Kick-off: four-wheel-drive standing wheelchair

Our rehabilitation hospitals want a powered outdoor wheelchair that also lifts its user toward standing, to reach a counter or talk at eye level. The group's own equipment workshop will build and maintain it, 40 a year. Its technicians must be able to change a wheel or a battery with hand tools.

What it must do:
- Carry a 100 kg user at 6 km/h, from 24 V, with 720 W of rated drive power in all and 2 hours of mixed use.
- Raise the user's hips by at least 250 mm and hold any height without power. With a flat battery, the user must still be able to come down and be pushed home.
- Drive up and park on 6 degree ramps when seated, and cross the 25 mm lips of dropped kerbs.
- Pass an 800 mm clear doorway, and turn about inside a 2.1 m circle.
- Measure no more than 1,400 mm in length, to fit our van's lift.
- Weigh no more than 65 kg without the user, so that two people can load it.
- Stop safely when the user lets go, when a fault occurs, or when the power fails.
- Live outdoors in rain, mud and frost. It will be tested to EN 12184.

Build cost should stay under 12,000 euros a chair, parts and labour.

The workshop has welding, machining, sheet, tube, printing, sewing and electronics benches. Local suppliers offer castings, mouldings, forgings, gear cutting, extrusions, rubber, plating, coating and heat treatment, and the usual catalogue parts arrive within days.

Please come back with a layout, the sums behind it, and an honest list of what it does not do well.

# The design

**1. What the chair has to carry**

User and chair weigh 100 + 53 kg (estimated), or 1,500 N. Seated and leaning back, about two thirds rests on the rear wheels: 1,000 N. I take 2.5 g for bumps.

- A 6 degree ramp needs 157 N plus about 30 N of rolling drag. At 1.67 m/s that is 312 W.
- A 25 mm lip under a 200 mm radius rear wheel gives the load a 97 mm arm: 97 N m for the pair. The rear hubs peak at 2 x 43 = 86 N m, so the front pair must push too. All four wheels are driven.

**2. One rigid chair that tips about its front axle**

A seat on knee pivots would need a linked footrest and more bearings. Instead seat, leg posts, footplate and battery tray are one frame that pitches 37 degrees about the front axle. A rear frame hinges to the posts and folds through 46.5 degrees. Hips 400 mm behind the knee rise about 310 mm, and the wheelbase shrinks from 656 to 550 mm. The thighs still slope 35 degrees, so this is a half-stand.

**3. Standing up without a lift motor**

An electric actuator would have to hold about 1,850 N over a 179 mm stroke. It adds mass and cost, and strands the user when the battery dies. A lockable gas spring does the holding. With the rear wheels braked, the front hubs drive backward and tip the chair up.

- Raising all 100 kg by 0.31 m takes at most 304 J. The spring returns (850 + 1,650) / 2 x 0.179 = 224 J.
- The other 80 J over 0.97 rad at two hubs is 41 N m each on average, and about 50 at worst (estimate), against a 60 N m peak.
- Seated, a stop tube lands on a polyurethane buffer, so the piston never bottoms.

**4. Turning without scrubbing**

Four plain tyres would drag the lighter axle sideways: 0.7 x 500 N x 0.656 m = 230 N m, which is all that the hubs give at peak. Castors would turn, but cannot drive over the lip. The rear wheels therefore carry two staggered rows of eight barrel rollers, and the chair turns about the middle of its front axle. The front wheels are 660 mm, spoked, with 590 mm rims and push rims.

**5. One hub for four wheels**

One hub design makes 160 a year instead of two batches of 80. Only the motor winding differs.

- Reduction: 84/30 x 132/18 = 20.5, by three stepped planets on a fixed carrier.
- Front: 1.4 N m x 20.5 x 0.92 = 26 N m rated. Rear: 19 N m. Together they push 348 N, against 187 N on the ramp.
- Teeth: at peak each hardened pinion takes 60 / 0.0528 / 3 = 379 N, about 160 MPa at the root. The acetal planet wheels see about 40 MPa at peak, and run quietly without grease; their life in a warm hub is to be tested.
- Bearings: a 6005 and a 6001 share the wheel load about equally. The 6001 alone locates the wheel; the 6005 floats.
- Axle: 42CrMo4. A 500 N wheel load 58 mm out gives 40 MPa on the 20 mm stub with its 10 mm bore, or 100 in a bump. The hub cable and the brake's release cable leave through that bore. Side loads, keyway and steps are still to be worked out.

**6. Brakes that shut by themselves**

Each rotor has a 2 N m spring-applied brake, which is 41 N m at the wheel.

- All four hold 660 N; the 6 degree ramp asks 157 N.
- Raised, the chair tips forward at about 0.26 g (estimate). As it pitches, the rear wheels lose their grip and only the front pair brakes: 249 N, or 0.17 g; friction in the gears makes it 0.18 g.
- One supply line feeds the contactors and all brake coils. The stop button, main switch, charger, a brake lever or a fault cuts it.
- Two over-centre levers open the brakes by hand. With the front pair open the chair can be lowered; with all open it can be pushed.

**7. Frames sized for soft metal beside the welds**

A 20 x 1.5 mm steel box tube is about as strong as 20 x 4 mm welded 6061 (150 against 128 N m), but 25% heavier, and it rusts inside. I use 6061 and skip heat treatment after welding, counting on 110 MPa.

- The spring bends the nose of the rear frame by about 330 N m. The bare 25 x 30 x 6 tube would see 99 MPa at rest and 248 in a bump. Gussets above and below bring the root to about 23 and 57. The worst place is then at their tips, with about 32 and 80.
- Each fold pin takes 760 N, or 1,900 N in a bump. Over 18 mm of bronze bush, that is 11 MPa.

**8. A back that follows the trunk**

The back hinges at the rear of the seat, and a link joins it to a carriage on the central spine. A second lockable spring beside the spine sets it through 29 degrees. A trunk lying back gives about 107 N m, or 640 N in the link. The spring locks rigidly in compression, which is the way this load pushes.

Fully reclined, a 2.5 g bump would put about 140 MPa (estimate) into the tail of a 25 x 25 x 4 mm spine, against the 110 I count on. The spine is therefore 30 x 30 x 4 mm, which gives 140 x 2,047 / 3,199 = 90 MPa, and the carriage on it is 40 x 40 x 4 mm. As the load is an estimate, lips are still taken with the back up.

**9. Power, cables and rain**

Two 25.2 V, 10 Ah packs hold 504 Wh, which allows at most 252 W on average for 2 hours. Each sits in its own box behind the calves and drives the wheels on its side. Lids overlap foam gaskets, and sockets are IP67. Cables follow the tubes and cross the fold near its axis. A reed switch there must see the seat down, or speed is held to 1.5 km/h.

**Making, at 40 chairs a year**

- Frames: tube sawn, plates laser cut, TIG welded in jigs. Pivots are reamed and axle plates faced after welding, then the frames are powder coated with bores masked.
- Hub bodies: turned from 6061. Steel gears are cut and hardened where they meet the ring.
- Boxes and hand control: printed in ASA, since 80 boxes a year don't pay for a mould.
- Star plates: routed acetal. Roller tyres: rubber cured on tube cores.
- Pads: plywood, foam and cloth.
- Bought: motors, brakes, bearings, gas springs, rims, tyres, levers, joystick, packs.

**Assembly and service**

1. Press bushes into the chair frame and hang the lift spring from the spine.
2. Pin on the rear frame and the back, bolt the cheeks over the spring cup's pins, then fit carriage, strut and link.
3. Fit hand control, levers, seat switch, pads and belts.
4. Build each hub on its axle, from the inboard side outward. A front drum goes on with its wheel already laced; a rear hub gets its rollers afterwards.
5. Fix each wheel by four M6 screws. It comes off the same way, once its plug, its brake cable and, at the rear, two cable clips are undone.
6. Slide the batteries in over the footplate, strap them and plug in.

**Check against the brief**

- 100 kg user: met in static sums for nose, spine and fold pins; knees and seat rails have yet to be calculated, and fatigue tested.
- 6 km/h: met; the motors need 990 and 1,640 rpm of their rated 1,230 and 1,700. That leaves the rear pair 4%, so speed on a low battery is to be tested.
- 24 V and 720 W: met, 4 x 180 W.
- 2 hours: to be tested. At full rated power the packs last at most 40 minutes.
- Hips up 250 mm: the travel is met, 310 mm; rising on wet ground is to be tested.
- Holding without power: the spring locks, but its maker must confirm that lock and rod bear 1,850 N, or 4,600 in a bump. Sinking under the user's weight alone, and pushing the chair with dead motors: to be tested.
- 6 degree ramp: drive and brakes met; tipping backward to be tested.
- 25 mm lip: met in torque, as the front pair need add only 11 / 0.175 = 63 N of its 364 N, and in clearance, 40 mm; grip to be tested.
- Doorway: met, 699 of 800 mm, over the rear rollers.
- Turning circle: met, 1.84 of 2.1 m.
- Length: met, 1,250 of 1,400 mm seated, to the tail lamp.
- Mass: 53 kg estimated, of 65; to be weighed.
- Safe stop: to be tested; the brakes shut whenever their current is cut, unless a release lever holds them open.
- Hand tools: met; a wheel has four M6 screws, a battery a strap and four plugs.
- Rain, mud, frost and EN 12184: to be tested.
- Cost: not costed; parts and labour must be priced against the 12,000 euros before release. The missing lift motor, the shared hub, and cut and printed parts without tools serve it.

Weak spots that stay open:
- The battery tray clears the floor by only 40 mm when seated.
- Rising needs tyre grip of about 0.3, and about 50 N m a hub if the user lies back (both estimates).
- Raised travel is for level ground, and nothing senses the slope. A 6 degree ramp lowers the slowing that tips the chair to 0.26 - 0.10 = 0.16 g, but the front brakes then reach only 0.18 - 0.10 = 0.08 g. So the chair may still creep at 1.5 km/h when raised; stops on that ramp, by motors and by brakes, with the user leaning forward, are to be tested. If the chair tips, a slope sensor must be added to bar raised travel there.
- The hand control is level when raised. Seated, it tilts back 37 degrees, and turning its bar in the clamp can't level it: the bar's end, 165 mm ahead of the clamp and about 26 mm off the front tyre, meets the tyre after about 10 degrees. Whether users steer well at that tilt is to be tested. If not, the control needs a higher, pivoting mount.

design.py (build123d, millimetres) builds the pieces and their assembly, and ends with product, the parts list, where each made piece names the folder of its shop programs. Part 1 of 5:

FILE: design.py
"""X forward, y left, z up; the front axle is at x = 0.

Seat, leg posts, footplate and battery tray are one frame that pitches about the front axle. The rear frame is
hinged to the posts, and a lockable gas spring between the two carries the sitter and holds any posture. To rise,
the left lever unlocks the spring, the rear wheels stand and the front hubs drive backward; with the front brakes
open, the sitter's weight lowers the chair again. Two levers under the left rail open the brakes without power, so
that the chair can be lowered and pushed. All machine screws and nuts without a nylon collar get thread lock."""
import math
from collections import namedtuple
from functools import cache, partial

from build123d import *


# ---------------------------------------------------------------- layout
TYRE_R, OMNI_R, WHEELBASE = 330, 200, 550
POST_LEAN, SEAT_ANGLE, FOOT_ANGLE, BACK_LEAN, REAR_PITCH, ARM_SLOPE = 10, 35, 15, 4.5, 9, 26.5
AXLE_AHEAD, AXLE_BELOW = 76, 232  # the front axle, from the knee along the posts
FOLD_BELOW, LUG_REACH, FOLD_TRAVEL = 108, 28, 46.5
BACK_BEHIND, RECLINE = 463, (-4, 25)  # seated, the back leans 37 to 8 degrees
SIDE_Y, CENTRE_Y, BACK_Y, FOOT_Y = 200, 20, 222.5, 110
KNEE_MITRE, FOOT_MITRE = (90 - SEAT_ANGLE + POST_LEAN) / 2, FOOT_ANGLE - POST_LEAN

# ---------------------------------------------------------------- frame tubes
Section = namedtuple("Section", "w h wall")
Tube = namedtuple("Tube", "section length start end holes", defaults=(0, 0, ()))  # start, end: slope of the saw cuts
Bore = namedtuple("Bore", "at along d depth")
# The frames are not heat treated, so walls and gussets are sized for the soft metal beside the welds
LIGHT, KNEE_BOX, SPINE_BOX, ARM_BOX = Section(20, 20, 3), Section(20, 20, 4), Section(30, 30, 4), Section(25, 30, 6)
NOSE_BOX, CROSS_BOX, CARRIAGE_BOX, TUBE_CORNER = ARM_BOX, Section(50, 30, 6), Section(40, 40, 4), 1
HALF, VENT_D, PILOT_D = LIGHT.w / 2, 3, 3.3  # PILOT_D: for ST4.2 thread-forming screws
RAIL_LENGTH, POST_LENGTH, CALF_DROP = 481, 433, 115
RUNG_X = (-5, -229, -453)
TRAY_FRONT, TRAY_REAR, FOOT_LENGTH, TOE_HOLE_Y = 12, 148, 165, 104
SPINE_FRONT, SPINE_REAR, SPINE_Z = -25, -728, -(LIGHT.h + SPINE_BOX.h) / 2
BACK_FOOT, BACK_TOP, BACK_RUNGS, PEG_Y = 16, 215, (56, 205), 60
ARM_DROP, ARM_FRONT, ARM_REAR, STUB_X = 10, -22, -460, -362
CROSS_X, CROSS_Z, NOSE_TIP, CHEEK_BOLTS = 58, 12, 308, (245, 290)
ANCHOR_X, MOUNT_X, MOUNT_PITCH, STRAP_X = -427, -242, 18, -150
BACK_LEVER_X, LIFT_LEVER_X, LEVER_PITCH = -276, -372, 16
BRAKE_LEVER_X = {"front": -126, "rear": -251}
ARM_CLIPS = (-130, -400)
LIFT_TOP, LIFT_FOOT = (-399, -52), (325, 55)  # the lift spring's pin on the seat, and its trunnion on the rear frame
LINK_FOOT, LINK_TOP, LINK_D, LINK_END = (-659, 10), 168, 18, 10  # the back link's pins, on its carriage and up the back
CARRIAGE_X, TAIL_X, TAIL_SCREW = (-10, 34), -708, 13  # the sleeve's ends from the link's pin; the back strut's pin in the spine, and the screw ahead of it
STRUT_Y, STRUT_EYE, HOOK_X, HOOK_T, GLIDE_T = 45, 9.6, 255, 15, 2  # the back strut lies along the spine's left side
PIVOT_D, EYE_PIN_D, PIN_PLAY = 10, 8, 0.2  # ISO 7379 shoulder screws


def across(section, x, d):
    return Bore((x, -section.w / 2, 0), (0, 1, 0), d, section.w)


def down(section, x, d, depth=None):
    return Bore((x, 0, section.h / 2), (0, 0, -1), d, depth or section.h)


def in_side(section, x, side, d=PILOT_D):
    return Bore((x, side * section.w / 2, 0), (0, -side, 0), d, section.wall + 2)


def vent(section, x):
    return Bore((x, 0, -section.h / 2), (0, 0, 1), VENT_D, section.wall + 2)  # lets air out in welding, and water later


def closed(section, length, start=0, end=0, holes=()):
    return Tube(section, length, start, end, (vent(section, round(length / 2)), *holes))


RIGHT_RAIL = Tube(KNEE_BOX, RAIL_LENGTH, 0, KNEE_MITRE, (across(KNEE_BOX, RAIL_LENGTH + ANCHOR_X, 6.6),
                  *(in_side(KNEE_BOX, RAIL_LENGTH + BACK_LEVER_X + k * LEVER_PITCH, -1) for k in (0, 1)),
                  *(down(KNEE_BOX, RAIL_LENGTH + MOUNT_X + k * MOUNT_PITCH / 2, 5.5) for k in (-1, 1))))
LEFT_RAIL = Tube(KNEE_BOX, RAIL_LENGTH, 0, KNEE_MITRE, (across(KNEE_BOX, RAIL_LENGTH + ANCHOR_X, 6.6),
                 *(in_side(KNEE_BOX, RAIL_LENGTH + x + k * LEVER_PITCH, 1) for x in (LIFT_LEVER_X, *BRAKE_LEVER_X.values()) for k in (0, 1))))
CENTRE_RAIL = Tube(KNEE_BOX, -RUNG_X[2] - HALF, 0, KNEE_MITRE, (down(KNEE_BOX, STRAP_X - RUNG_X[2] - HALF, PILOT_D, KNEE_BOX.wall + 2),))
SIDE_POST = Tube(KNEE_BOX, POST_LENGTH, -KNEE_MITRE, FOOT_MITRE)
CALF_POST = Tube(KNEE_BOX, CALF_DROP - HALF, -KNEE_MITRE)
CENTRE_POST = closed(LIGHT, POST_LENGTH - CALF_DROP - HALF, 0, FOOT_MITRE)
RUNG = closed(LIGHT, SIDE_Y - CENTRE_Y - LIGHT.w)
CROSS_TUBE = closed(KNEE_BOX, 2 * SIDE_Y - LIGHT.w)
TRAY_RAIL = Tube(LIGHT, TRAY_FRONT + TRAY_REAR)
FOOT_RAIL = closed(LIGHT, FOOT_LENGTH)
TOE_TUBE = Tube(LIGHT, 2 * FOOT_Y + LIGHT.w, holes=tuple(in_side(LIGHT, FOOT_Y + HALF + y, -1, 8) for y in (-TOE_HOLE_Y, TOE_HOLE_Y)))
SPINE = Tube(SPINE_BOX, SPINE_FRONT - SPINE_REAR, holes=(across(SPINE_BOX, TAIL_X - SPINE_REAR, EYE_PIN_D + PIN_PLAY), in_side(SPINE_BOX, TAIL_X + TAIL_SCREW - SPINE_REAR, 1)))
CARRIAGE = Tube(CARRIAGE_BOX, CARRIAGE_X[1] - CARRIAGE_X[0])
BACK_POST = Tube(LIGHT, BACK_FOOT + BACK_TOP, holes=(across(LIGHT, BACK_TOP, PIVOT_D + PIN_PLAY),))
BACK_RUNG = closed(LIGHT, 2 * BACK_Y - LIGHT.w)
BACK_TOP_RUNG = BACK_RUNG._replace(holes=tuple(down(LIGHT, BACK_RUNG.length / 2 + y, PILOT_D, LIGHT.wall + 2) for y in (-PEG_Y, PEG_Y)))
BACK_STILE = Tube(LIGHT, BACK_RUNGS[1] - BACK_RUNGS[0] - LIGHT.h, holes=(across(LIGHT, BACK_RUNGS[1] - HALF - LINK_TOP, EYE_PIN_D + PIN_PLAY),))
REAR_ARM = Tube(ARM_BOX, ARM_FRONT - ARM_REAR, holes=(vent(ARM_BOX, 12), *(across(ARM_BOX, x - ARM_REAR, PILOT_D) for x in ARM_CLIPS)))
ARM_STUB = Tube(LIGHT, 38)
REAR_CROSS_TUBE = closed(CROSS_BOX, 2 * SIDE_Y + ARM_BOX.w)
NOSE_ROOT = CROSS_X + CROSS_BOX.w / 2
NOSE = Tube(NOSE_BOX, NOSE_TIP - NOSE_ROOT, holes=tuple(across(NOSE_BOX, x - NOSE_ROOT, 8.2) for x in CHEEK_BOLTS))

# ---------------------------------------------------------------- plates, pads and belts
AXLE_PLATE_T, AXLE_PLATE_R, LUG_T, FORK_T, PANEL_T = 10, 38, 20, 5, 2
BUSH_D, BUSH_FLANGE_T, BUSH_LENGTH, EYE_PLAY = 14, 1.8, 9, 1  # side play for the weld jig and the powder coat
GUSSET_W, GUSSET_REACH, GUSSET_T, KNEE_REACH, KNEE_GUSSET_Y = 130, 200, 3, 65, 25
ARM_GUSSET_X, ARM_GUSSET_T, ARM_GUSSET_TOE = -300, 10, 6  # where it ends under the arm
CLEVIS_REACH = 12  # from a gas spring pin to the face of its tube
SENSOR_AT, SENSOR_TAB_W, MAGNET_X = (-86, -76), 16, -60  # the seat switch from the knee, and its magnet on the left arm
Pad = namedtuple("Pad", "length width")
SEAT_PAD, CALF_PAD, BACK_PAD, TREAD = Pad(210, 162), Pad(100, 162), Pad(141, 178), Pad(167, 92)
BACK_PAD_Y = 118  # upright, the pads pass between the belt's anchors
PANEL_RIM, BOARD_T, FOAM_T, COVER_T, PAD_CORNER, PAD_EDGE, TREAD_T, TEE_NUT_D = 3, 6, 12, 1, 8, 5, 3, 5.5
BELT_W, THIGH_W, WEB_T, ANCHOR_T = 50, 38, 1.5, 3
BELT_SLOT, BELT_SLOPE, THIGH_SLOPE, BELT_REACH, THIGH_REACH = (ANCHOR_X, 24), 20, 8, 246, 226
BELT_Y, BUCKLE_W, BUCKLE_BAR, CROTCH_BAR, CROTCH_BEND = SIDE_Y + HALF + ANCHOR_T / 2, 26, 19, 30, 30
STRAP_BAR, WASHER_T = (20, 51, ANCHOR_T), 0.8  # the bar stands on two washers at each end, so that the strap passes under it

# ---------------------------------------------------------------- gas springs: z runs from the cylinder's closed end to the rod's eye
Spring = namedtuple("Spring", "d rod body")  # the body holds guide, piston and stroke in oil, a separating piston and the gas
LIFT_SIZE, STRUT_SIZE = Spring(22, 10, 360), Spring(19, 8, 240)
PISTON, GUIDE, HEAD, STUD = 16, 20, 32, (8, 9)
CUP_D, CUP_BORE, CUP_DEPTH, CUP_FLOOR, CUP_HEAD, CUP_FLATS = 26, 22.25, 130, 10, (39, 20), 27.6  # below the trunnion, between the battery boxes
LIFT_BUFFER, STOP_TUBE, CHEEK_R, CHEEK_WASHER = 10, (23, 27), 11, 1.6

# ---------------------------------------------------------------- hub drive: z runs outward from the wheel's centre plane
MODULE, SUN_TEETH, PLANET_TEETH, PINION_TEETH, RING_TEETH, BACKLASH = 0.8, 30, 84, 18, 132, 0.06
PLANET_R = MODULE * (SUN_TEETH + PLANET_TEETH) / 2
FIRST_STAGE, SECOND_STAGE = PLANET_TEETH / SUN_TEETH, RING_TEETH / PINION_TEETH  # 20.5 to 1 in all
Bearing = namedtuple("Bearing", "bore outside width")
B6005, B6001, B6802, B6900 = Bearing(25, 47, 12), Bearing(12, 28, 8), Bearing(15, 24, 5), Bearing(10, 22, 6)
AXLE_END, RECEIVER_END, PLATE_FACE, COLLAR_Z, COVER_END, MAIN_BEARING_Z = -99, -85, -64, -58, -56.5, -52
AXLE_SEAL, CAP_SEAL = Bearing(25, 35, 4), Bearing(8, 14, 4)  # radial shaft seals
Circlip = namedtuple("Circlip", "groove width thickness rim")  # its groove's diameter and width; its own section
AXLE_CLIP, ROTOR_CLIP = Circlip(23.9, 1.3, 1.2, 3), Circlip(24.7, 1.1, 1, 1.75)  # DIN 471 for a shaft of 25; snap ring SB for a bore of 24
PLANET_FLANGE_D, PLANET_FLANGE_T = 25, 1.5  # of an F6900
COVER_Z, DRUM_MOUTH, STATOR_Z, BRAKE_Z, ROTOR_MOUTH, ROTOR_BEARING_Z = -41, -37, -25, -17, -15, -12.5
STACK_Z, STACK, ROTOR_WEB, SUN_Z, PLANET_Z, CARRIER_Z, RING_Z = -15, 10, (-0.5, 2.5), (4.5, 12), (5.5, 12), (13, 27), (28, 39)
OUTER_BEARING_Z, DRUM_FACE, BOSS_FACE, AXLE_TIP = 41, 43, 56.5, 61.5
DRUM_BORE, DRUM_D, WAIST_D, FLANGE_D, FLANGE_Z, FLANGE_T = 163, 176, 169, 190, 25.5, 3
COVER_SCREW_R, COVER_SCREWS, COVER_PILOT_D, SEAL = 84.75, 8, 160, (159, 2)
RING_D, RING_SCREW_R, RING_SCREWS, RING_SCREW_TURN = 125, 58, 6, 30
SEAT_D, CABLE_BORE, CABLE_BORE_END, CABLE_SLOT, RELEASE_SLOT = 20, 10, -30, (-36, 20, 7), (-38, 17, 4)  # slots: middle, length, width
TOOTH_LEAD, TIMING_R, TIMING_D = 0.8, 22, 3
KEY, KEY_Z, KEY_DEPTH = (6, 18), -72, 3.5  # DIN 6885 A 6 x 6 x 18
SET_SCREW_Z, SET_POCKET_D, SET_POCKET_X, CARRIER_HEX, PLANET_HEX, HEX_PLAY = -21.5, 4.1, 8, 13, 8, 0.06
RECEIVER_D, RECEIVER_FLANGE_D, RECEIVER_SCREW_R = 34, 64, 25
STATOR_BORE, STATOR_D, MAGNET_BORE, YOKE_BORE, ROTOR_D, SLOTS, POLES = 82, 118, 119.4, 124, 130, 18, 20
BRAKE_D, BRAKE_LENGTH, BRAKE_SCREW_R, ROTOR_HUB_D, ROTOR_FLATS, SUN_SHANK_D, SUN_BORE = 71, 15, 29, 30, 28, 21, 17.5
HALL_RADII, HALL_SPAN, HALL_SCREWS, BOARD_THICK = (27, 66), 40, ((32, -15), (32, 15)), 1.6
HALL_R, PHASE_R, CABLE_PADS_R, BRAKE_PADS = 61.5, 54.5, 47.5, (52, 33)
LEAD_TURN = 4  # the winding's leads stand beside the way of the set screw and its key
HALL_TOP, HUB_CABLE_D, HUB_CABLE_BEND, HUB_CABLE_X, HUB_CABLE_Y = STATOR_Z - 0.5, 6, 18.3, 1.6, 160
RELEASE_D, RELEASE_BEND, RELEASE_X, RELEASE_Z, RELEASE_AT, RELEASE_BOSS = 3, 20, -3.2, -29, (-27, 0), 13  # the brake's Bowden cable lies beside the hub cable
HALL_UNDER = HALL_TOP - BOARD_THICK
HUB_CABLE_Z = HALL_UNDER - HUB_CABLE_D / 2 - 0.1
DOME_R, DOME_T, CAP_D, CAP_T, CAP_THREAD = 82, 1.8, 56, 3, (32, 1)
SCALLOP_R, SCALLOP_D, SCALLOP_FLOOR, SCALLOP_STEP, SCALLOP_DRAFT = 73, 27, 47, 32, 15
DOME_TURNS = {"front": 23, "rear": 68}

# ---------------------------------------------------------------- wheels
SPOKES, SPOKE_D, SPOKE_R, SPOKE_HOLE, SPOKE_CROSS, SPOKE_ELBOW = 36, 2, 91.5, 2.6, 20, 2
RIM_INNER, NIPPLE_SEAT, BEAD_SEAT, RIM_LIP, RIM_W, RIM_CHANNEL, TYRE_W = 286, 290, 295, 305, 25, 19, 35
PUSH_R, PUSH_D, PUSH_WALL, PUSH_Z, TABS, TAB_R, TAB_W, TAB_T = 259, 18, 1.5, 55, 6, 290.5, 16, 4
ROLLERS, ROLLER_AXIS, ROLLER_LENGTH, CORE_D, CORE_WALL, ROLLER_PIN = 8, 168, 89, 45, 2, (8, 115)
ROW_Z, STAR_T, STAR_R, STAR_BORE, POCKET_W, POCKET_GAP, STAR_CORNER = 31, 10, 196, 196, 93, 2.5, 3.5
NOTCH_R, NOTCH_D, SPACER_R, SPACER_D, SPIGOT_D = 185, 60, 109, 14, 8
STAR_SCREWS = ((166, -10), (166, 10), (123, 0))
ADAPTER_D, ADAPTER_T, CLAMP_RING_T = 236, 4, 2

# ---------------------------------------------------------------- battery boxes and hand control
BOX, BOX_WALL, BOX_CORNER, TUB_H, LID_H, BOX_Y = (98, 166), 2.5, 8, 132, 46, 103  # the spring cup dips between the trays
BOX_COLUMNS = [(x, y) for x in (-41, 41) for y in (-75, 75)]
DECK_BOSSES = [(x, y) for x in (-22, 22) for y in (-75, 75)]
PACK, DECK_Z, DECK, DECK_T, PACK_FOAM = (80, 132, 76), 86, (90, 160), 3, (60, 100, 10)
DRIVER, DRIVER_Y, DRIVER_HOLES, SPACER_LENGTHS = (84, 112), -11, [(x, y) for x in (-38, 38) for y in (-52, 52)], (6, 25)
CONTACTOR_AT, FUSE_AT, LEAD_HOLE, LEAD_HOLE_D = (-6, 58), (36, 58), (3, 71.5), 13
MOTOR_SOCKETS, BUS_SOCKETS, SOCKET_D = ((20, -60), (-20, -60)), ((20, 38), (-20, 38)), 16
LID_OVER, LID_SKIRT, GASKET_T, GASKET_GAP, COLUMN_W, LID_STOP_D, VENT_Z = 2.3, 6, 3, 2, 13, 8, 28
STRAP_Y, STRAP_W, STRAP_T, TRAY_T, TRAY_LIP, TRAY_SLOT = 135, 25, 1.5, 2, 16, (33, 5)
BAR_D, BAR_WALL, BAR_BEND, BAR_Y, BAR_DROP, BAR_LENGTH, BAR_ROOT = 20, 1.5, 35, -270, 37, 162, -186
CONTROL, POD, CONTROL_WALL, CONTROL_X, CONTROL_Z = (153, 68, 61), (70, 33), 2.5, 36, 12
CONTROL_LID_H, STICK_X, STOP_X, HOLDER_T, HOLDER_SCREWS = 9, 40, 135, 12, (22, 44)
CONTROL_SCREWS = [(x, y) for x in (8, 145) for y in (-26, 26)]
CONTROL_LIP, CONTROL_LAND, CONTROL_BOSS_R, CONTROL_STOP_D = 1.2, 4, 6.2, 7  # the gasket lies between lip and land, both from the outside
CONTROL_BOARD, CONTROL_BOARD_AT, CONTROL_BOARD_HOLES = (66, 58), (91, 44), [(x, y) for x in (-12, 29) for y in (-25, 25)]
CLAMP_BORE, SLIT = BAR_D + 0.25, 2
SUPPLY_AT, PHASES_AT, SENSORS_AT, BUS_AT, TERMINAL_PITCH = (-2, 49), (-10, -49), (30, -28), (24, 38), 7.5  # on the driver board
CONTROL_PLUGS = {"bus": (-26, 16), "switch": (-26, 1.5), "charge": (-26, -7), "stick": (-26, -19), "keys": (-14.5, -1), "stop": (26, 8)}  # on the control board
CABLE_EXIT, CHARGE_AT, MAIN_SWITCH_Z, PANEL_D = (25, 21), (25, -21), 16, 12  # in the pod's floor and nose

# ---------------------------------------------------------------- where the links stand
LEG = Pos(0, 0, TYRE_R) * Rot(0, POST_LEAN, 0) * Pos(-AXLE_AHEAD, 0, AXLE_BELOW)  # at the knee, z up the posts
SEAT = LEG * Rot(0, SEAT_ANGLE - POST_LEAN, 0)  # at the knee, x along the rails
FOOT = LEG * Pos(0, 0, -POST_LENGTH) * Rot(0, FOOT_MITRE, 0) * Pos(0, 0, -HALF)
BACK = SEAT * Pos(-BACK_BEHIND, 0, -LUG_REACH) * Rot(0, BACK_LEAN - SEAT_ANGLE, 0)  # at its hinge, z up the back
FOLD = LEG * Pos(-LUG_REACH, 0, -FOLD_BELOW)
ARM = Pos(FOLD.position) * Rot(0, -ARM_SLOPE, 0) * Pos(0, 0, -ARM_DROP)
REAR = Pos(-WHEELBASE, 0, OMNI_R) * Rot(0, -REAR_PITCH, 0)
BELT = SEAT * Pos(BELT_SLOT[0], 0, BELT_SLOT[1]) * Rot(0, -SEAT_ANGLE - BELT_SLOPE, 0)
THIGH = BELT * Pos(12, 0, 0) * Rot(0, BELT_SLOPE - THIGH_SLOPE, 0)
BAR = SEAT * Pos(MOUNT_X, 0, -BAR_DROP) * Rot(0, -SEAT_ANGLE, 0)
HAND = BAR * Pos(CONTROL_X + HOLDER_T, BAR_Y, CONTROL_Z)
FRONT_Y = SIDE_Y + HALF + AXLE_PLATE_T - PLATE_FACE
REAR_Y = SIDE_Y + ARM_BOX.w / 2 + AXLE_PLATE_T - PLATE_FACE


def point(frame, x=0, y=0, z=0):
    return (frame * Pos(x, y, z)).position


def heading(frame, way):
    return point(frame, *way) - frame.position


def polar(r, degrees):
    return r * math.cos(math.radians(degrees)), r * math.sin(math.radians(degrees))


def circle_of(r, count, first=0):
    return [polar(r, first + 360 * k / count) for k in range(count)]


def swung(p, hinge, degrees):
    """Where p goes when it turns about the cross axis of a hinge."""
    return (hinge * Rot(0, degrees, 0) * hinge.inverse() * Pos(p)).position


LIFT_PINS = point(SEAT, LIFT_TOP[0], 0, LIFT_TOP[1]), point(REAR, LIFT_FOOT[0], 0, LIFT_FOOT[1])
LIFT_LENGTH = (LIFT_PINS[0] - LIFT_PINS[1]).length
LIFT_STROKE = LIFT_LENGTH - (swung(LIFT_PINS[0], FOLD, -FOLD_TRAVEL) - LIFT_PINS[1]).length
LINK_PINS = point(SEAT, LINK_FOOT[0], 0, LINK_FOOT[1]), point(BACK, 0, 0, LINK_TOP)
LINK_LENGTH = (LINK_PINS[0] - LINK_PINS[1]).length
SLEEVE = SEAT * Pos(LINK_FOOT[0], 0, SPINE_Z)  # the carriage, under the link's pin


def carriage_travel(recline):
    top = point(SEAT.inverse() * Pos(swung(LINK_PINS[1], BACK, recline)))
    return top.X - math.sqrt(LINK_LENGTH ** 2 - (top.Z - LINK_FOOT[1]) ** 2) - LINK_FOOT[0]


STRUT_TRAVEL, STRUT_LENGTH = [round(carriage_travel(a), 1) for a in RECLINE], LINK_FOOT[0] + HOOK_X - TAIL_X


# ================================================================ shapes that many pieces share
LOW, HIGH = (Align.CENTER, Align.CENTER, Align.MIN), (Align.CENTER, Align.CENTER, Align.MAX)
Holes = namedtuple("Holes", "at d z depth tap thread", defaults=(0, 0))  # drilled from the level z, down if depth > 0


def chamfered(corners):
    """An outline whose corners (a, b, size) are broken by that size."""
    points = []
    for before, here, after in zip(corners[-1:] + corners[:-1], corners, corners[1:] + corners[:1]):
        for other in (before, after) if len(here) == 3 else ():
            share = here[2] / math.dist(here[:2], other[:2])
            points.append((here[0] + (other[0] - here[0]) * share, here[1] + (other[1] - here[1]) * share))
        points += [here] * (len(here) == 2)
    return points


def turned(profile):
    """A round body about Z from the corners (diameter, z) of its section."""
    with BuildPart() as body:
        with BuildSketch(Plane.XZ):
            with BuildLine():
                Polyline(*chamfered([(c[0] / 2, *c[1:]) for c in profile]), close=True)
            make_face()
        revolve(axis=Axis.Z)
    return body.part


def drill(*patterns):
    """Cuts drilled and tapped holes, with the drill's point, into the part being built."""
    for at, d, z, depth, tap, thread in patterns:
        way = -math.copysign(1, depth)
        mouth = [(tap, 0), (tap, way * thread), (d, way * thread)] if tap and thread < abs(depth) else [(tap or d, 0)]
        tool = turned([(0, 0), *mouth, (mouth[-1][0], -depth), (0, way * 0.3 * d - depth)])
        with Locations(*[(x, y, z) for x, y in at]):
            add(tool, mode=Mode.SUBTRACT)


def cross_drill(*bores):
    for at, along, d, depth in bores:
        with Locations(Plane(origin=at, z_dir=along)):
            Cylinder(d / 2, depth, align=LOW, mode=Mode.SUBTRACT)


def box_tube(size):
    """A sawn box tube along X."""
    w, h, wall = size.section
    with BuildPart() as tube:
        with BuildSketch(Plane.YZ.offset(-h)):
            RectangleRounded(w, h, TUBE_CORNER)
            Rectangle(w - 2 * wall, h - 2 * wall, mode=Mode.SUBTRACT)
        extrude(amount=size.length + 2 * h)
        for x, slope, keep in ((0, size.start, Keep.TOP), (size.length, size.end, Keep.BOTTOM)):
            split(bisect_by=Plane(origin=(x, 0, 0), z_dir=(1, 0, -math.tan(math.radians(slope)))), keep=keep)
        cross_drill(*size.holes)
    return tube.part


def rounded_corners(path, shut=False):
    """For each corner (x, y, radius) of a path: where its arc starts and ends, its centre, and the angle turned left."""
    points, arcs = [Vector(*p[:2]) for p in path], []
    for k in range(len(path)) if shut else range(1, len(path) - 1):
        a, b = (points[k] - points[k - 1]).normalized(), (points[(k + 1) % len(path)] - points[k]).normalized()
        angle, radius = math.atan2(a.cross(b).Z, a.dot(b)), path[k][2]
        start = points[k] - a * radius * math.tan(abs(angle) / 2)
        end = points[k] + b * radius * math.tan(abs(angle) / 2)
        arcs.append((start, end, start + Vector(-a.Y, a.X) * math.copysign(radius, angle), math.degrees(angle)))
    return arcs


def rounded_edges(path, shut=False, aside=0):
    """Lines and arcs along a path with rounded corners, moved aside to its left."""
    def moved(p, toward):
        way = (toward - p).normalized()
        return p + Vector(-way.Y, way.X) * aside

    first, last = Vector(*path[0][:2]), Vector(*path[-1][:2])
    edges, stations = [], []
    for start, end, centre, angle in rounded_corners(path, shut):
        share = 1 - math.copysign(1, angle) * aside / (start - centre).length
        a, b = centre + (start - centre) * share, centre + (end - centre) * share
        edges.append(Edge.make_three_point_arc(a, centre + (a - centre).rotate(Axis.Z, angle / 2), b))
        stations += [a, b]
    if shut:
        stations = stations[-1:] + stations[:-1]
    else:
        stations = [moved(first, Vector(*path[1][:2])), *stations, moved(last, last * 2 - Vector(*path[-2][:2]))]
    lines = [Edge.make_line(a, b) for a, b in zip(stations[::2], stations[1::2]) if (a - b).length > 1e-4]
    return edges + lines, (stations[0], stations[-1])


def plate(outline, thickness, *holes):
    """A flat piece on z = 0 from its corners (x, y, radius) and its holes (diameter, places)."""
    with BuildPart() as flat:
        with BuildSketch():
            add(Face(Wire(rounded_edges(outline, shut=True)[0])))
            for d, places in holes:
                with Locations(*places):
                    Circle(d / 2, mode=Mode.SUBTRACT)
        extrude(amount=thickness, dir=(0, 0, 1))
    return flat.part


def oblong(length, width, corner):
    return [(x * length / 2, y * width / 2, corner) for x, y in ((-1, -1), (1, -1), (1, 1), (-1, 1))]


def strip(path, width, thickness):
    """Sheet or webbing bent along a path in XY; its width lies along Z."""
    (left, left_ends), (right, right_ends) = (rounded_edges(path, aside=s * thickness / 2) for s in (1, -1))
    with BuildPart() as bent:
        with BuildSketch():
            add(Face(Wire([*left, *right, *map(Edge.make_line, left_ends, right_ends)])))
        extrude(amount=width / 2, both=True)
    return bent.part


def ring(bore, outside, length):
    return turned([(bore, 0), (outside, 0), (outside, length), (bore, length)])


def spur_outline(teeth, first=0):
    """Involute teeth of 20 degrees; a tooth lies at the angle first."""
    pitch = MODULE * teeth / 2
    base, root, tip = pitch * math.cos(math.radians(20)), pitch - 1.25 * MODULE, pitch + MODULE

    def half(r):
        roll = math.acos(min(base / r, 1))
        return math.degrees((math.pi * MODULE / 2 - BACKLASH) / (2 * pitch) + math.tan(math.radians(20)) - math.radians(20) - math.tan(roll) + roll)

    start, edges = max(base, root), []
    flank = (start, (start + tip) / 2, tip)
    for k in range(teeth):
        middle = first + 360 * k / teeth
        for side in (-1, 1):
            edges.append(Edge.make_three_point_arc(*(polar(r, middle + side * half(r)) for r in flank)))
            if start > root:
                edges.append(Edge.make_line(*(polar(r, middle + side * half(start)) for r in (root, start))))
        edges.append(Edge.make_line(polar(tip, middle - half(tip)), polar(tip, middle + half(tip))))
        edges.append(Edge.make_line(polar(root, middle + half(start)), polar(root, middle + 360 / teeth - half(start))))
    return Face(Wire(edges))


def teeth_on(count, low, high, first=0):
    with BuildPart() as gear:
        with BuildSketch(Plane.XY.offset(low)):
            add(spur_outline(count, first))
        extrude(amount=high - low, dir=(0, 0, 1))
    return gear.part


def hexagon(flats, low, high, mode=Mode.ADD):
    with BuildSketch(Plane.XY.offset(low)) as six:
        RegularPolygon(flats / 2, 6, major_radius=False)
    extrude(six.sketch, amount=high - low, mode=mode)


# ================================================================ welded frames
def make_right_seat_rail():
    return box_tube(RIGHT_RAIL)


def make_left_seat_rail():
    return box_tube(LEFT_RAIL)


def make_centre_rail():
    return box_tube(CENTRE_RAIL)


def make_side_post():
    return box_tube(SIDE_POST)


def make_calf_post():
    return box_tube(CALF_POST)


def make_centre_post():
    return box_tube(CENTRE_POST)


def make_seat_rung():
    return box_tube(RUNG)


def make_cross_tube():
    return box_tube(CROSS_TUBE)


def make_tray_rail():
    return box_tube(TRAY_RAIL)


def make_footrest_rail():
    return box_tube(FOOT_RAIL)


def make_toe_tube():
    return box_tube(TOE_TUBE)


def make_spine():
    return box_tube(SPINE)


def make_back_post():
    return box_tube(BACK_POST)


def make_back_lower_rung():
    return box_tube(BACK_RUNG)


def make_back_top_rung():
    return box_tube(BACK_TOP_RUNG)


def make_back_stile():
    return box_tube(BACK_STILE)


def make_rear_arm():
    return box_tube(REAR_ARM)


def make_arm_stub():
    return box_tube(ARM_STUB)


def make_rear_cross_tube():
    return box_tube(REAR_CROSS_TUBE)


def make_nose_tube():
    return box_tube(NOSE)


def make_carriage_sleeve():
    return box_tube(CARRIAGE)


RECEIVER_SCREWS = circle_of(RECEIVER_SCREW_R, 4, 45)
RECEIVER_HOLES = (RECEIVER_D + 0.1, [(0, 0)]), (6.6, RECEIVER_SCREWS)


def make_front_axle_plate():
    """Laps the post's outer face; the origin is the axle."""
    heel = -AXLE_AHEAD - 4
    return plate([(heel, -50, 4), (AXLE_PLATE_R, -34, 30), (AXLE_PLATE_R, 34, 30), (heel, 50, 4)], AXLE_PLATE_T, *RECEIVER_HOLES)


def make_rear_axle_plate():
    """Ties the arm to the cross tube."""
    corners = [(-AXLE_PLATE_R, -AXLE_PLATE_R, 30), (66, -AXLE_PLATE_R, 30), (122, 52, 6), (116, 67, 4), (-AXLE_PLATE_R, 30, 28)]
    return plate(corners, AXLE_PLATE_T, *RECEIVER_HOLES)


def make_nose_gusset():
    """Laps the cross tube and the nose, above and below, where the gas spring bends them most."""
    half = [(4 - CROSS_BOX.w / 2, GUSSET_W / 2, 3), (CROSS_BOX.w / 2, GUSSET_W / 2, 6), (GUSSET_REACH, NOSE_BOX.w / 2 - 4, 6)]
    return plate([(x, -y, r) for x, y, r in half] + half[::-1], GUSSET_T)


def make_arm_gusset():
    """Stands on the cross tube's front face and runs under the arm, clear of the arm's drain."""
    underside = REAR.inverse() * ARM * Pos(0, 0, -ARM_BOX.h / 2)
    root, tip, toe = point(underside, ARM_REAR + 20), point(underside, ARM_GUSSET_X), point(underside, ARM_GUSSET_X, z=-ARM_GUSSET_TOE)
    foot = [(NOSE_ROOT, CROSS_Z + CROSS_BOX.h / 2 - TUBE_CORNER, 0.5), (NOSE_ROOT, CROSS_Z - CROSS_BOX.h / 2 + CROSS_BOX.wall, 0.5)]
    return plate([(root.X, root.Z, 0.5), *foot, (toe.X, toe.Z, 3), (tip.X, tip.Z, 0.5)], ARM_GUSSET_T)


def make_knee_gusset():
    """Stands in the corner between a centre rail and its calf post, which is the origin."""
    post, back = -2 * KNEE_MITRE, polar(6, -2 * KNEE_MITRE - 90)
    toe = polar(KNEE_REACH, post)
    return plate([(-8, 0, 0.5), (-KNEE_REACH, 0, 0.5), (-KNEE_REACH, -6, 3), (toe[0] + back[0], toe[1] + back[1], 3), (*toe, 0.5), (*polar(8, post), 0.5)], GUSSET_T)


def make_sensor_tab():
    """Its foot, toward +x, stands on the left post; the origin is the seat switch."""
    foot, half = -SENSOR_AT[0] - HALF, SENSOR_TAB_W / 2
    return plate([(foot, -half, 0.5), (foot, half, 0.5), (-11, half, 7), (-11, -half, 7)], FORK_T, (8.5, [(0, 0)]))


def make_pivot_lug():
    """Carries two bushes; its foot, toward +x, stands on a frame tube."""
    foot = LUG_REACH - HALF
    return plate([(foot, -15, 0.5), (foot, 15, 0.5), (-14, 14, 13), (-14, -14, 13)], LUG_T, (BUSH_D, [(0, 0)]))


def make_fork_plate():
    corners = [(13, -15, 12), (13, 15, 12), (-72, -3, 4), (-72, -17, 4), (-20, -18, 10)]
    return plate(corners, FORK_T, (PIVOT_D + PIN_PLAY, [(0, 0)]))


def make_clevis_lug():
    """Laps the side of the spine, which lies toward -y."""
    heel = -CLEVIS_REACH - 15
    return plate([(-13, heel, 3), (13, heel, 3), (11, 11, 10), (-11, 11, 10)], FORK_T, (EYE_PIN_D + PIN_PLAY, [(0, 0)]))


def make_carriage_lug():
    """Stands on the carriage's sleeve, which lies toward -y."""
    foot = SPINE_Z + CARRIAGE_BOX.h / 2 - LINK_FOOT[1]
    return plate([(CARRIAGE_X[0], foot, 0.5), (20, foot, 0.5), (8, 10, 9), (CARRIAGE_X[0], 10, 9)], FORK_T, (EYE_PIN_D + PIN_PLAY, [(0, 0)]))


HOOK_TAP = Bore((HOOK_X, STRUT_Y, HOOK_T / 2), (1, 0, 0), STUD[0], 12)


def hook_outline():
    root, inner, outer, end, tip = CARRIAGE_BOX.w / 2, CARRIAGE_BOX.w / 2 + 2, STRUT_Y - 11, HOOK_X + HOOK_TAP.depth, STRUT_Y + 10
    return [(0, root, 0.5), (CARRIAGE_X[1], root, 0.5), (CARRIAGE_X[1] + 10, inner, 5), (end, inner, 5), (end, tip, 4), (HOOK_X, tip, 1), (HOOK_X, outer, 1), (0, outer, 4)]


def make_carriage_arm():
    """Reaches forward from the sleeve."""
    with BuildPart() as arm:
        add(plate(hook_outline(), HOOK_T))
        cross_drill(HOOK_TAP)
    return arm.part


LINK_HOLES = [Bore((0, -LINK_D / 2, z), (0, 1, 0), EYE_PIN_D + PIN_PLAY, LINK_D) for z in (0, LINK_LENGTH)]


def make_back_link():
    with BuildPart() as link:
        with Locations((0, 0, -LINK_END)):
            Cylinder(LINK_D / 2, LINK_LENGTH + 2 * LINK_END, align=LOW)
        cross_drill(*LINK_HOLES)
    return link.part


TAIL_HOLES = (EYE_PIN_D + PIN_PLAY, [(0, 0)]), (4.5, [(TAIL_SCREW, 0)])


def make_tail_eye():
    """Lies on the spine's side under the back strut's pin, and stops the carriage; its slot stands above the spine and takes a bag's strap."""
    low, high, stop = -SPINE_BOX.h / 2, SPINE_BOX.h / 2 + 14, LINK_FOOT[0] + CARRIAGE_X[0] - GLIDE_T + STRUT_TRAVEL[0] - TAIL_X
    with BuildPart() as eye:
        add(plate([(-19, low, 3), (stop, low, 3), (stop, high, 7), (-19, high, 7)], FORK_T, *TAIL_HOLES))
        with BuildSketch():
            with Locations((0, high - 8)):
                SlotOverall(27, 6)
        extrude(amount=FORK_T, mode=Mode.SUBTRACT)
    return eye.part


CHEEK_HOLES = (PIVOT_D + PIN_PLAY, [(0, 0)]), (8.2, [(x - LIFT_FOOT[0], CROSS_Z - LIFT_FOOT[1]) for x in CHEEK_BOLTS])


def make_trunnion_cheek():
    """Bolts to the nose."""
    centres = [Vector(*p) for _, places in CHEEK_HOLES for p in places]
    with BuildPart() as cheek:
        with BuildSketch():
            Polygon(*centres, align=None)
            offset(amount=CHEEK_R)
            for d, places in CHEEK_HOLES:
                with Locations(*places):
                    Circle(d / 2, mode=Mode.SUBTRACT)
        extrude(amount=FORK_T, dir=(0, 0, 1))
    return cheek.part


CUP_TOP, CUP_END = CUP_HEAD[1] / 2, -CUP_DEPTH - CUP_FLOOR
CUP = [(STUD[0], CUP_END), (CUP_D, CUP_END, 1), (CUP_D, -CUP_TOP), (CUP_HEAD[0], -CUP_TOP), (CUP_HEAD[0], CUP_TOP), (CUP_BORE, CUP_TOP, 0.4), (CUP_BORE, -CUP_DEPTH), (STUD[0], -CUP_DEPTH)]


def make_spring_cup():
    """The lift spring stands on its floor."""
    with BuildPart() as cup:
        add(turned(CUP))
        for side in (-1, 1):
            with BuildSketch(Plane.XZ.offset(side * CUP_FLATS / 2)):
                Rectangle(CUP_HEAD[0], CUP_HEAD[0])
                Circle(PIVOT_D / 2, mode=Mode.SUBTRACT)
            extrude(amount=side * CUP_HEAD[0], mode=Mode.SUBTRACT)
    return cup.part


PIVOT_BUSH = [(PIVOT_D + 0.1, -BUSH_LENGTH), (BUSH_D + 0.04, -BUSH_LENGTH, 0.5), (BUSH_D + 0.04, 0), (20, 0), (20, BUSH_FLANGE_T, 0.3), (PIVOT_D + 0.1, BUSH_FLANGE_T, 0.5)]


def make_pivot_bush():
    return turned(PIVOT_BUSH)


# ================================================================ pads, treads and belts
def pad_screws(pad):
    return [(0, side * (pad.width / 2 - 35)) for side in (-1, 1)]


def panel(pad, *holes):
    return plate(oblong(pad.length + 2 * PANEL_RIM, pad.width + 2 * PANEL_RIM, PAD_CORNER), PANEL_T, *holes)


def filling_size(pad):
    return pad.length - 2 * COVER_T, pad.width - 2 * COVER_T, PAD_CORNER - COVER_T


def filling(pad, thickness, *holes):
    return plate(oblong(*filling_size(pad)), thickness, *holes)


def cushion(pad, inset=0, skirt=0):
    """The pad's outer form, or with an inset the form inside its cover."""
    with BuildPart() as form:
        with BuildSketch(Plane.XY.offset(-skirt)):
            RectangleRounded(pad.length - 2 * inset, pad.width - 2 * inset, PAD_CORNER - inset)
        extrude(amount=skirt + BOARD_T + FOAM_T + COVER_T - inset)
        fillet(form.edges().group_by(Axis.Z)[-1], PAD_EDGE - inset)
    return form.part


def pad_cover(pad):
    with BuildPart() as cover:
        add(cushion(pad))
        add(cushion(pad, COVER_T), mode=Mode.SUBTRACT)
    return cover.part


def make_seat_panel():
    return panel(SEAT_PAD, (4.5, pad_screws(SEAT_PAD)))


def make_calf_panel():
    return panel(CALF_PAD, (4.5, pad_screws(CALF_PAD)))


def make_back_panel():
    return panel(BACK_PAD, (4.5, pad_screws(BACK_PAD)))


def make_footplate():
    return panel(TREAD)


def make_seat_board():
    return filling(SEAT_PAD, BOARD_T, (TEE_NUT_D, pad_screws(SEAT_PAD)))


def make_calf_board():
    return filling(CALF_PAD, BOARD_T, (TEE_NUT_D, pad_screws(CALF_PAD)))


def make_back_board():
    return filling(BACK_PAD, BOARD_T, (TEE_NUT_D, pad_screws(BACK_PAD)))


def make_seat_foam():
    return filling(SEAT_PAD, FOAM_T)


def make_calf_foam():
    return filling(CALF_PAD, FOAM_T)


def make_back_foam():
    return filling(BACK_PAD, FOAM_T)


def make_seat_cover():
    return pad_cover(SEAT_PAD)


def make_calf_cover():
    return pad_cover(CALF_PAD)


def make_back_cover():
    return pad_cover(BACK_PAD)


def make_foot_tread():
    return plate(oblong(*TREAD, PAD_CORNER - PANEL_RIM), TREAD_T)


ANCHOR_HOLE = polar(BELT_SLOT[1], -90 - SEAT_ANGLE - BELT_SLOPE)
FOLD_R = (ANCHOR_T + WEB_T) / 2
OUTSIDE_Y, STITCHED = BELT_Y + FOLD_R, WEB_T + 0.04  # an end goes round a bar and back along its belt: stitched at an anchor, free to pull at a buckle
ANCHOR_EYE = [(32, OUTSIDE_Y - STITCHED), (20, OUTSIDE_Y - STITCHED, 6), (11, BELT_Y - FOLD_R, 6), (2 - FOLD_R, BELT_Y - FOLD_R, FOLD_R), (2 - FOLD_R, OUTSIDE_Y, FOLD_R)]


def buckle_eye(reach):
    bar = BUCKLE_BAR - FOLD_R
    return [(reach, bar, FOLD_R), (reach - 2 * FOLD_R, bar, FOLD_R), (reach - 2 * FOLD_R, BUCKLE_BAR + 10, 6), (reach - STITCHED, BUCKLE_BAR + 19, 6), (reach - STITCHED, BUCKLE_BAR + 34)]


LAP_PATH = [*ANCHOR_EYE, (BELT_REACH, OUTSIDE_Y, 150), *buckle_eye(BELT_REACH)]
THIGH_PATH = [(26, OUTSIDE_Y - WEB_T), (92, OUTSIDE_Y - WEB_T, 100), (THIGH_REACH, 82, 60), *buckle_eye(THIGH_REACH)]  # sewn to the inside of a lap belt
BOX_X = BOX[0] / 2 - TRAY_REAR
BOX_TOP = HALF + TRAY_T + TUB_H + LID_H


def crotch_path():
    """In the seat's side view: round the thigh buckle's lower bar, down, and round the bar on the centre rails; both ends are stitched back."""
    top, inside = FOLD_R - CROTCH_BAR - ANCHOR_T / 2, THIGH_REACH - 2 * FOLD_R
    corners = [(THIGH_REACH - STITCHED, top - 40), (THIGH_REACH - STITCHED, top - 21, 6), (inside, top - 12, 6), (inside, top, FOLD_R), (THIGH_REACH, top, FOLD_R), (THIGH_REACH, top - 50, 20)]
    eye = [(p.X, p.Z, *c[2:]) for c in corners for p in [point(SEAT.inverse() * THIGH, c[0], 0, c[1])]]
    level, slope = HALF + 2 * WASHER_T - WEB_T / 2, math.radians(90 - SEAT_ANGLE - THIGH_SLOPE + CROTCH_BEND)
    x, z, _ = eye[-1]
    foot = x + (z - level) / math.tan(slope)
    fold, over = STRAP_X + STRAP_BAR[0] / 2 + FOLD_R, level + 2 * FOLD_R
    back, end = (foot - (height - level) / math.tan(slope) + STITCHED / math.sin(slope) for height in (over, over + 30))
    return [*eye, (foot, level, 6), (fold, level, FOLD_R), (fold, over, FOLD_R), (back, over, 8), (end, over + 30)]


def make_belt_anchor():
    with BuildPart() as anchor:
        add(plate([(8, -32, 3), (8, 32, 3), (-8, 32, 5), (-32, -12, 8), (-22, -32, 6)], ANCHOR_T, (6.6, [ANCHOR_HOLE])))
        with BuildSketch():
            with Locations((-0.5, 0)):
                RectangleRounded(5, BELT_W + 2, 1)
        extrude(amount=ANCHOR_T, mode=Mode.SUBTRACT)
    return anchor.part


def make_lap_belt():
    return strip(LAP_PATH, BELT_W, WEB_T)


def make_thigh_strap():
    return strip(THIGH_PATH, THIGH_W, WEB_T)


def make_crotch_strap():
    return strip(crotch_path(), STRAP_W, WEB_T)


def make_strap_bar():
    return plate(oblong(*STRAP_BAR[:2], 3), STRAP_BAR[2], (4.5, [(0, -CENTRE_Y), (0, CENTRE_Y)]))


def buckle(webbing, latch):
    # Tongue and latch are two halves that a button parts, each with a bar that grips the webbing where it is pulled to; drawn shut as one
    with BuildPart() as shut:
        Box(10, BUCKLE_W, latch)
        fillet(shut.edges().filter_by(Axis.X), 5)
        with Locations((5, 0, 0)):
            Box(4, BUCKLE_W - 6, latch - 12)
        with BuildSketch(Plane.YZ):
            RectangleRounded(2 * BUCKLE_BAR + 14, webbing + 8, 4)
            with GridLocations(2 * BUCKLE_BAR - 5, 1, 2, 1):
                Rectangle(5, webbing, mode=Mode.SUBTRACT)
        extrude(amount=ANCHOR_T / 2, both=True)
    return shut.part


def make_belt_buckle():
    return buckle(BELT_W, BELT_W + 8)


def make_thigh_buckle():
    """The latch has a third bar for the crotch strap; both thigh straps unclip from it."""
    with BuildPart() as three_way:
        add(buckle(THIGH_W, THIGH_W - 8))
        with BuildSketch(Plane.YZ):
            with Locations((0, 1 - CROTCH_BAR)):
                RectangleRounded(STRAP_W + 8, 16, 3)
            with Locations((0, 2.5 - CROTCH_BAR)):
                Rectangle(STRAP_W, 5, mode=Mode.SUBTRACT)
        extrude(amount=ANCHOR_T / 2, both=True)
    return three_way.part


# ================================================================ hub drive
FIT, GRIP = 0.03, 0.01  # off a shaft that slides in; onto a bearing seat, at the upper limit of k6
MAIN_SEAT, OUTER_SEAT, ROTOR_SEAT = (bearing.outside - 0.015 for bearing in (B6005, B6001, B6802))  # N7, for rings that turn under their load
PLANET_SEAT = B6900.outside - 0.005  # K6; with the pinion's fit it takes 0.008 of the 0.016 that a C3 bearing has
SLEEVE_Z = ROTOR_BEARING_Z + 2 * B6802.width
MAIN_FLOAT = 0.6  # between the main bearing and the circlip that keeps it in its seat
AXLE_GROOVE = [MAIN_BEARING_Z + B6005.width + MAIN_FLOAT + z for z in (0, AXLE_CLIP.width)]
ROTOR_GROOVE = ROTOR_BEARING_Z - ROTOR_CLIP.width, ROTOR_BEARING_Z
HEX_END, NUT_Z = CARRIER_Z[1] - 0.5, OUTER_BEARING_Z + B6001.width
SEAT_MOUTH = NUT_Z - 0.5  # the outer bearing stands proud, so that the cap clamps it; it alone locates the wheel, and the main bearing floats on the axle

AXLE = [(CABLE_BORE, AXLE_END, 0.5), (16, AXLE_END, 1.2), (16, RECEIVER_END - 2.5), (13.6, RECEIVER_END - 2.5), (13.6, RECEIVER_END + 0.5),
        (SEAT_D - FIT, RECEIVER_END + 0.5, 1), (SEAT_D - FIT, COLLAR_Z),
        (B6005.bore, COLLAR_Z), (B6005.bore, AXLE_GROOVE[0]), (AXLE_CLIP.groove, AXLE_GROOVE[0]), (AXLE_CLIP.groove, AXLE_GROOVE[1]), (B6005.bore, AXLE_GROOVE[1]),
        (B6005.bore, STATOR_Z, 0.5), (SEAT_D - FIT, STATOR_Z), (SEAT_D - FIT, BRAKE_Z, 0.5),
        (17.4, BRAKE_Z), (17.4, ROTOR_BEARING_Z), (B6802.bore, ROTOR_BEARING_Z), (B6802.bore, HEX_END, 0.5),
        (B6001.bore, HEX_END), (B6001.bore, NUT_Z - 0.5, 0.5), (8.4, NUT_Z - 0.5), (8.4, NUT_Z + 1), (10, NUT_Z + 1), (10, NUT_Z + 7, 0.8),
        (8, NUT_Z + 7), (8, AXLE_TIP, 0.5), (3, AXLE_TIP), (0, AXLE_TIP - 1.5), (0, CABLE_BORE_END + 0.3 * CABLE_BORE), (CABLE_BORE, CABLE_BORE_END)]
RECEIVER = [(SEAT_D, RECEIVER_END, 0.3), (RECEIVER_D, RECEIVER_END, 1), (RECEIVER_D, PLATE_FACE), (RECEIVER_FLANGE_D, PLATE_FACE),
            (RECEIVER_FLANGE_D, COLLAR_Z, 0.5), (SEAT_D, COLLAR_Z, 0.5)]
RECEIVER_TAPS = Holes(RECEIVER_SCREWS, 5, COLLAR_Z, 9, 6, 9)
SEAL_Z, SEAL_GROOVE = DRUM_MOUTH + 1.2, 2.65
SPIGOT_END, COVER_FLOOR = DRUM_MOUTH + 5.5, COVER_Z + 3
SIDE_COVER = [(AXLE_SEAL.outside, COVER_END, 0.3), (57, COVER_END, 1), (57, COVER_Z - 1, 3), (COVER_PILOT_D, COVER_Z - 1, 0.3), (COVER_PILOT_D, COVER_Z),
              (DRUM_D, COVER_Z, 0.5), (DRUM_D, DRUM_MOUTH), (DRUM_BORE - 0.06, DRUM_MOUTH), (DRUM_BORE - 0.06, SEAL_Z), (DRUM_BORE - 3.2, SEAL_Z),
              (DRUM_BORE - 3.2, SEAL_Z + SEAL_GROOVE), (DRUM_BORE - 0.06, SEAL_Z + SEAL_GROOVE), (DRUM_BORE - 0.06, SPIGOT_END, 0.5), (154, SPIGOT_END),
              (154, COVER_FLOOR), (MAIN_SEAT, COVER_FLOOR, 0.5), (MAIN_SEAT, MAIN_BEARING_Z), (42, MAIN_BEARING_Z), (42, COVER_END + AXLE_SEAL.width),
              (AXLE_SEAL.outside, COVER_END + AXLE_SEAL.width)]
COVER_SCREW_PLACES = circle_of(COVER_SCREW_R, COVER_SCREWS, 180 / COVER_SCREWS)
COVER_HOLES = Holes(COVER_SCREW_PLACES, 3.4, COVER_Z, -5)
INNER, OUTER = FLANGE_Z - FLANGE_T / 2, FLANGE_Z + FLANGE_T / 2
DRUM = [(DRUM_BORE, DRUM_MOUTH, 0.6), (DRUM_D, DRUM_MOUTH), (DRUM_D, -OUTER), (FLANGE_D, -OUTER), (FLANGE_D, -INNER), (WAIST_D, -INNER),
        (WAIST_D, INNER), (FLANGE_D, INNER), (FLANGE_D, OUTER), (DRUM_D, OUTER), (DRUM_D, DRUM_FACE, 2), (42, DRUM_FACE), (42, BOSS_FACE, 0.5),
        (CAP_THREAD[0], BOSS_FACE), (CAP_THREAD[0], NUT_Z + 2), (CAP_THREAD[0] + 0.4, NUT_Z + 2), (CAP_THREAD[0] + 0.4, SEAT_MOUTH), (OUTER_SEAT, SEAT_MOUTH, 0.5),
        (OUTER_SEAT, OUTER_BEARING_Z), (24, OUTER_BEARING_Z), (24, RING_Z[1]), (RING_D, RING_Z[1]), (RING_D, RING_Z[1] - 1.5, 0.4), (DRUM_BORE, RING_Z[1] - 1.5)]
DRUM_TAPS = Holes(COVER_SCREW_PLACES, 2.5, DRUM_MOUTH, -11, 3, 9.5)
SPOKE_PITCH = 360 / SPOKES
SPOKE_HOLES = (Holes(circle_of(SPOKE_R, SPOKES // 2), SPOKE_HOLE, OUTER, FLANGE_T + 1),
               Holes(circle_of(SPOKE_R, SPOKES // 2, SPOKE_PITCH), SPOKE_HOLE, -OUTER, -FLANGE_T - 1))
RING_SCREW_PLACES = circle_of(RING_SCREW_R, RING_SCREWS, RING_SCREW_TURN)
RING_HOLES, RING_SINK_D = Holes(RING_SCREW_PLACES, 4.5, DRUM_FACE, 5), 9.2
RING_TIP_D = MODULE * (RING_TEETH - 1.8)
RING_BLANK = [(RING_TIP_D, RING_Z[0], TOOTH_LEAD), (RING_D - 0.05, RING_Z[0], 0.3), (RING_D - 0.05, RING_Z[1], 0.3), (RING_TIP_D, RING_Z[1])]
RING_TAPS = Holes(RING_SCREW_PLACES, 3.3, RING_Z[1], 14, 4, 14)
STATOR_CARRIER = [(SEAT_D, STATOR_Z, 0.3), (88, STATOR_Z, 0.5), (88, STACK_Z), (STATOR_BORE - 0.05, STACK_Z), (STATOR_BORE - 0.05, STACK_Z + STACK, 0.5),
                  (BRAKE_D + 5, STACK_Z + STACK), (BRAKE_D + 5, BRAKE_Z), (SEAT_D, BRAKE_Z)]
BRAKE_SCREWS, BRAKE_LEAD, BRAKE_LEAD_HOLE = [polar(BRAKE_SCREW_R, a) for a in (60, 120, 240, 300)], (0, 26), 6
STATOR_CARRIER_HOLES = (Holes(BRAKE_SCREWS, 3.4, STATOR_Z, -9), Holes([BRAKE_LEAD], BRAKE_LEAD_HOLE, STATOR_Z, -9), Holes([RELEASE_AT], RELEASE_BOSS + 1, STATOR_Z, -9),
                        Holes(HALL_SCREWS, 2.5, STATOR_Z, -8, 3, 8))
SET_SCREW_WAY = Bore((44, 0, SET_SCREW_Z), (-1, 0, 0), 4.5, 23), Bore((21, 0, SET_SCREW_Z), (-1, 0, 0), 4, 13)
ROTOR_HUB = [(ROTOR_SEAT, ROTOR_MOUTH, 0.4), (ROTOR_HUB_D, ROTOR_MOUTH, 0.5), (ROTOR_HUB_D, ROTOR_WEB[0]), (YOKE_BORE - 0.05, ROTOR_WEB[0], 0.3),
             (YOKE_BORE - 0.05, ROTOR_WEB[1]), (SUN_SHANK_D, ROTOR_WEB[1], 0.3), (SUN_SHANK_D, SLEEVE_Z), (ROTOR_SEAT, SLEEVE_Z),
             (ROTOR_SEAT, ROTOR_GROOVE[1]), (ROTOR_CLIP.groove, ROTOR_GROOVE[1]), (ROTOR_CLIP.groove, ROTOR_GROOVE[0]), (ROTOR_SEAT, ROTOR_GROOVE[0])]
FLATS_END = ROTOR_WEB[0] - 1
SUN_BLANK = [(SUN_BORE, SLEEVE_Z + 0.5), (SUN_SHANK_D + 0.06, SLEEVE_Z + 0.5, 0.4), (SUN_SHANK_D + 0.06, ROTOR_WEB[1]), (21.9, ROTOR_WEB[1]), (21.9, SUN_Z[0]),
             (MODULE * (SUN_TEETH + 2), SUN_Z[0]), (MODULE * (SUN_TEETH + 2), SUN_Z[1], TOOTH_LEAD), (SUN_BORE, SUN_Z[1])]
JOURNAL_Z, CLIP_T = CARRIER_Z[1] - 2 * B6900.width, 0.7
PINION_BLANK = [(0, PLANET_Z[0] - 1.9), (7, PLANET_Z[0] - 1.9, 0.3), (7, PLANET_Z[0] - 0.8), (5, PLANET_Z[0] - 0.8), (5, PLANET_Z[0]), (9.2, PLANET_Z[0], 0.6), (9.2, JOURNAL_Z),
                (B6900.bore + GRIP, JOURNAL_Z + 0.4), (B6900.bore + GRIP, CARRIER_Z[1]), (12, CARRIER_Z[1]), (12, RING_Z[0]), (MODULE * (PINION_TEETH + 2), RING_Z[0]),
                (MODULE * (PINION_TEETH + 2), RING_Z[1] - 1, TOOTH_LEAD), (0, RING_Z[1] - 1)]
PLANET_BLANK = [(PLANET_HEX, PLANET_Z[0]), (MODULE * (PLANET_TEETH + 2), PLANET_Z[0]), (MODULE * (PLANET_TEETH + 2), PLANET_Z[1]), (13, PLANET_Z[1]),
                (13, JOURNAL_Z), (PLANET_HEX, JOURNAL_Z)]
PLANET_PLACES, CARRIER_BOSS_R, FLANGE_ROOM_D = circle_of(PLANET_R, 3), 15.5, PLANET_FLANGE_D + 0.5
PLANET_LAND = JOURNAL_Z + PLANET_FLANGE_T + 0.1, CARRIER_Z[1] - PLANET_FLANGE_T  # lies between the flanges of a planet's two bearings
CARRIER_OUTLINE = [(*p, CARRIER_BOSS_R) for p in circle_of(PLANET_R + 2 * CARRIER_BOSS_R, 3)]
# Of 14 ways to mesh a planet with the sun one suits the ring: three pins through carrier and wheels set it, and come out before the drum goes on
WHEEL_TIMING, CARRIER_TIMING = Holes([(-TIMING_R, 0)], TIMING_D, PLANET_Z[1], 8), Holes(circle_of(PLANET_R - TIMING_R, 3), TIMING_D, CARRIER_Z[1], 15)
ROTOR_SLEEVE = [(B6802.bore + 0.1, 0), (17, 0), (17, CARRIER_Z[0] - SLEEVE_Z), (B6802.bore + 0.1, CARRIER_Z[0] - SLEEVE_Z)]
CARRIER_SLEEVE = [(B6001.bore + 0.1, 0), (16.5, 0), (16.5, OUTER_BEARING_Z - CARRIER_Z[1]), (B6001.bore + 0.1, OUTER_BEARING_Z - CARRIER_Z[1])]
CAP_Z = BOSS_FACE + 0.5 + DOME_T
CAP_RELIEF, CAP_FLOOR, CAP_TOP, CAP_HOLE = (CAP_THREAD[0] - 1.6, CAP_Z - 1.5), NUT_Z + 7.5, CAP_Z + CAP_T, 11
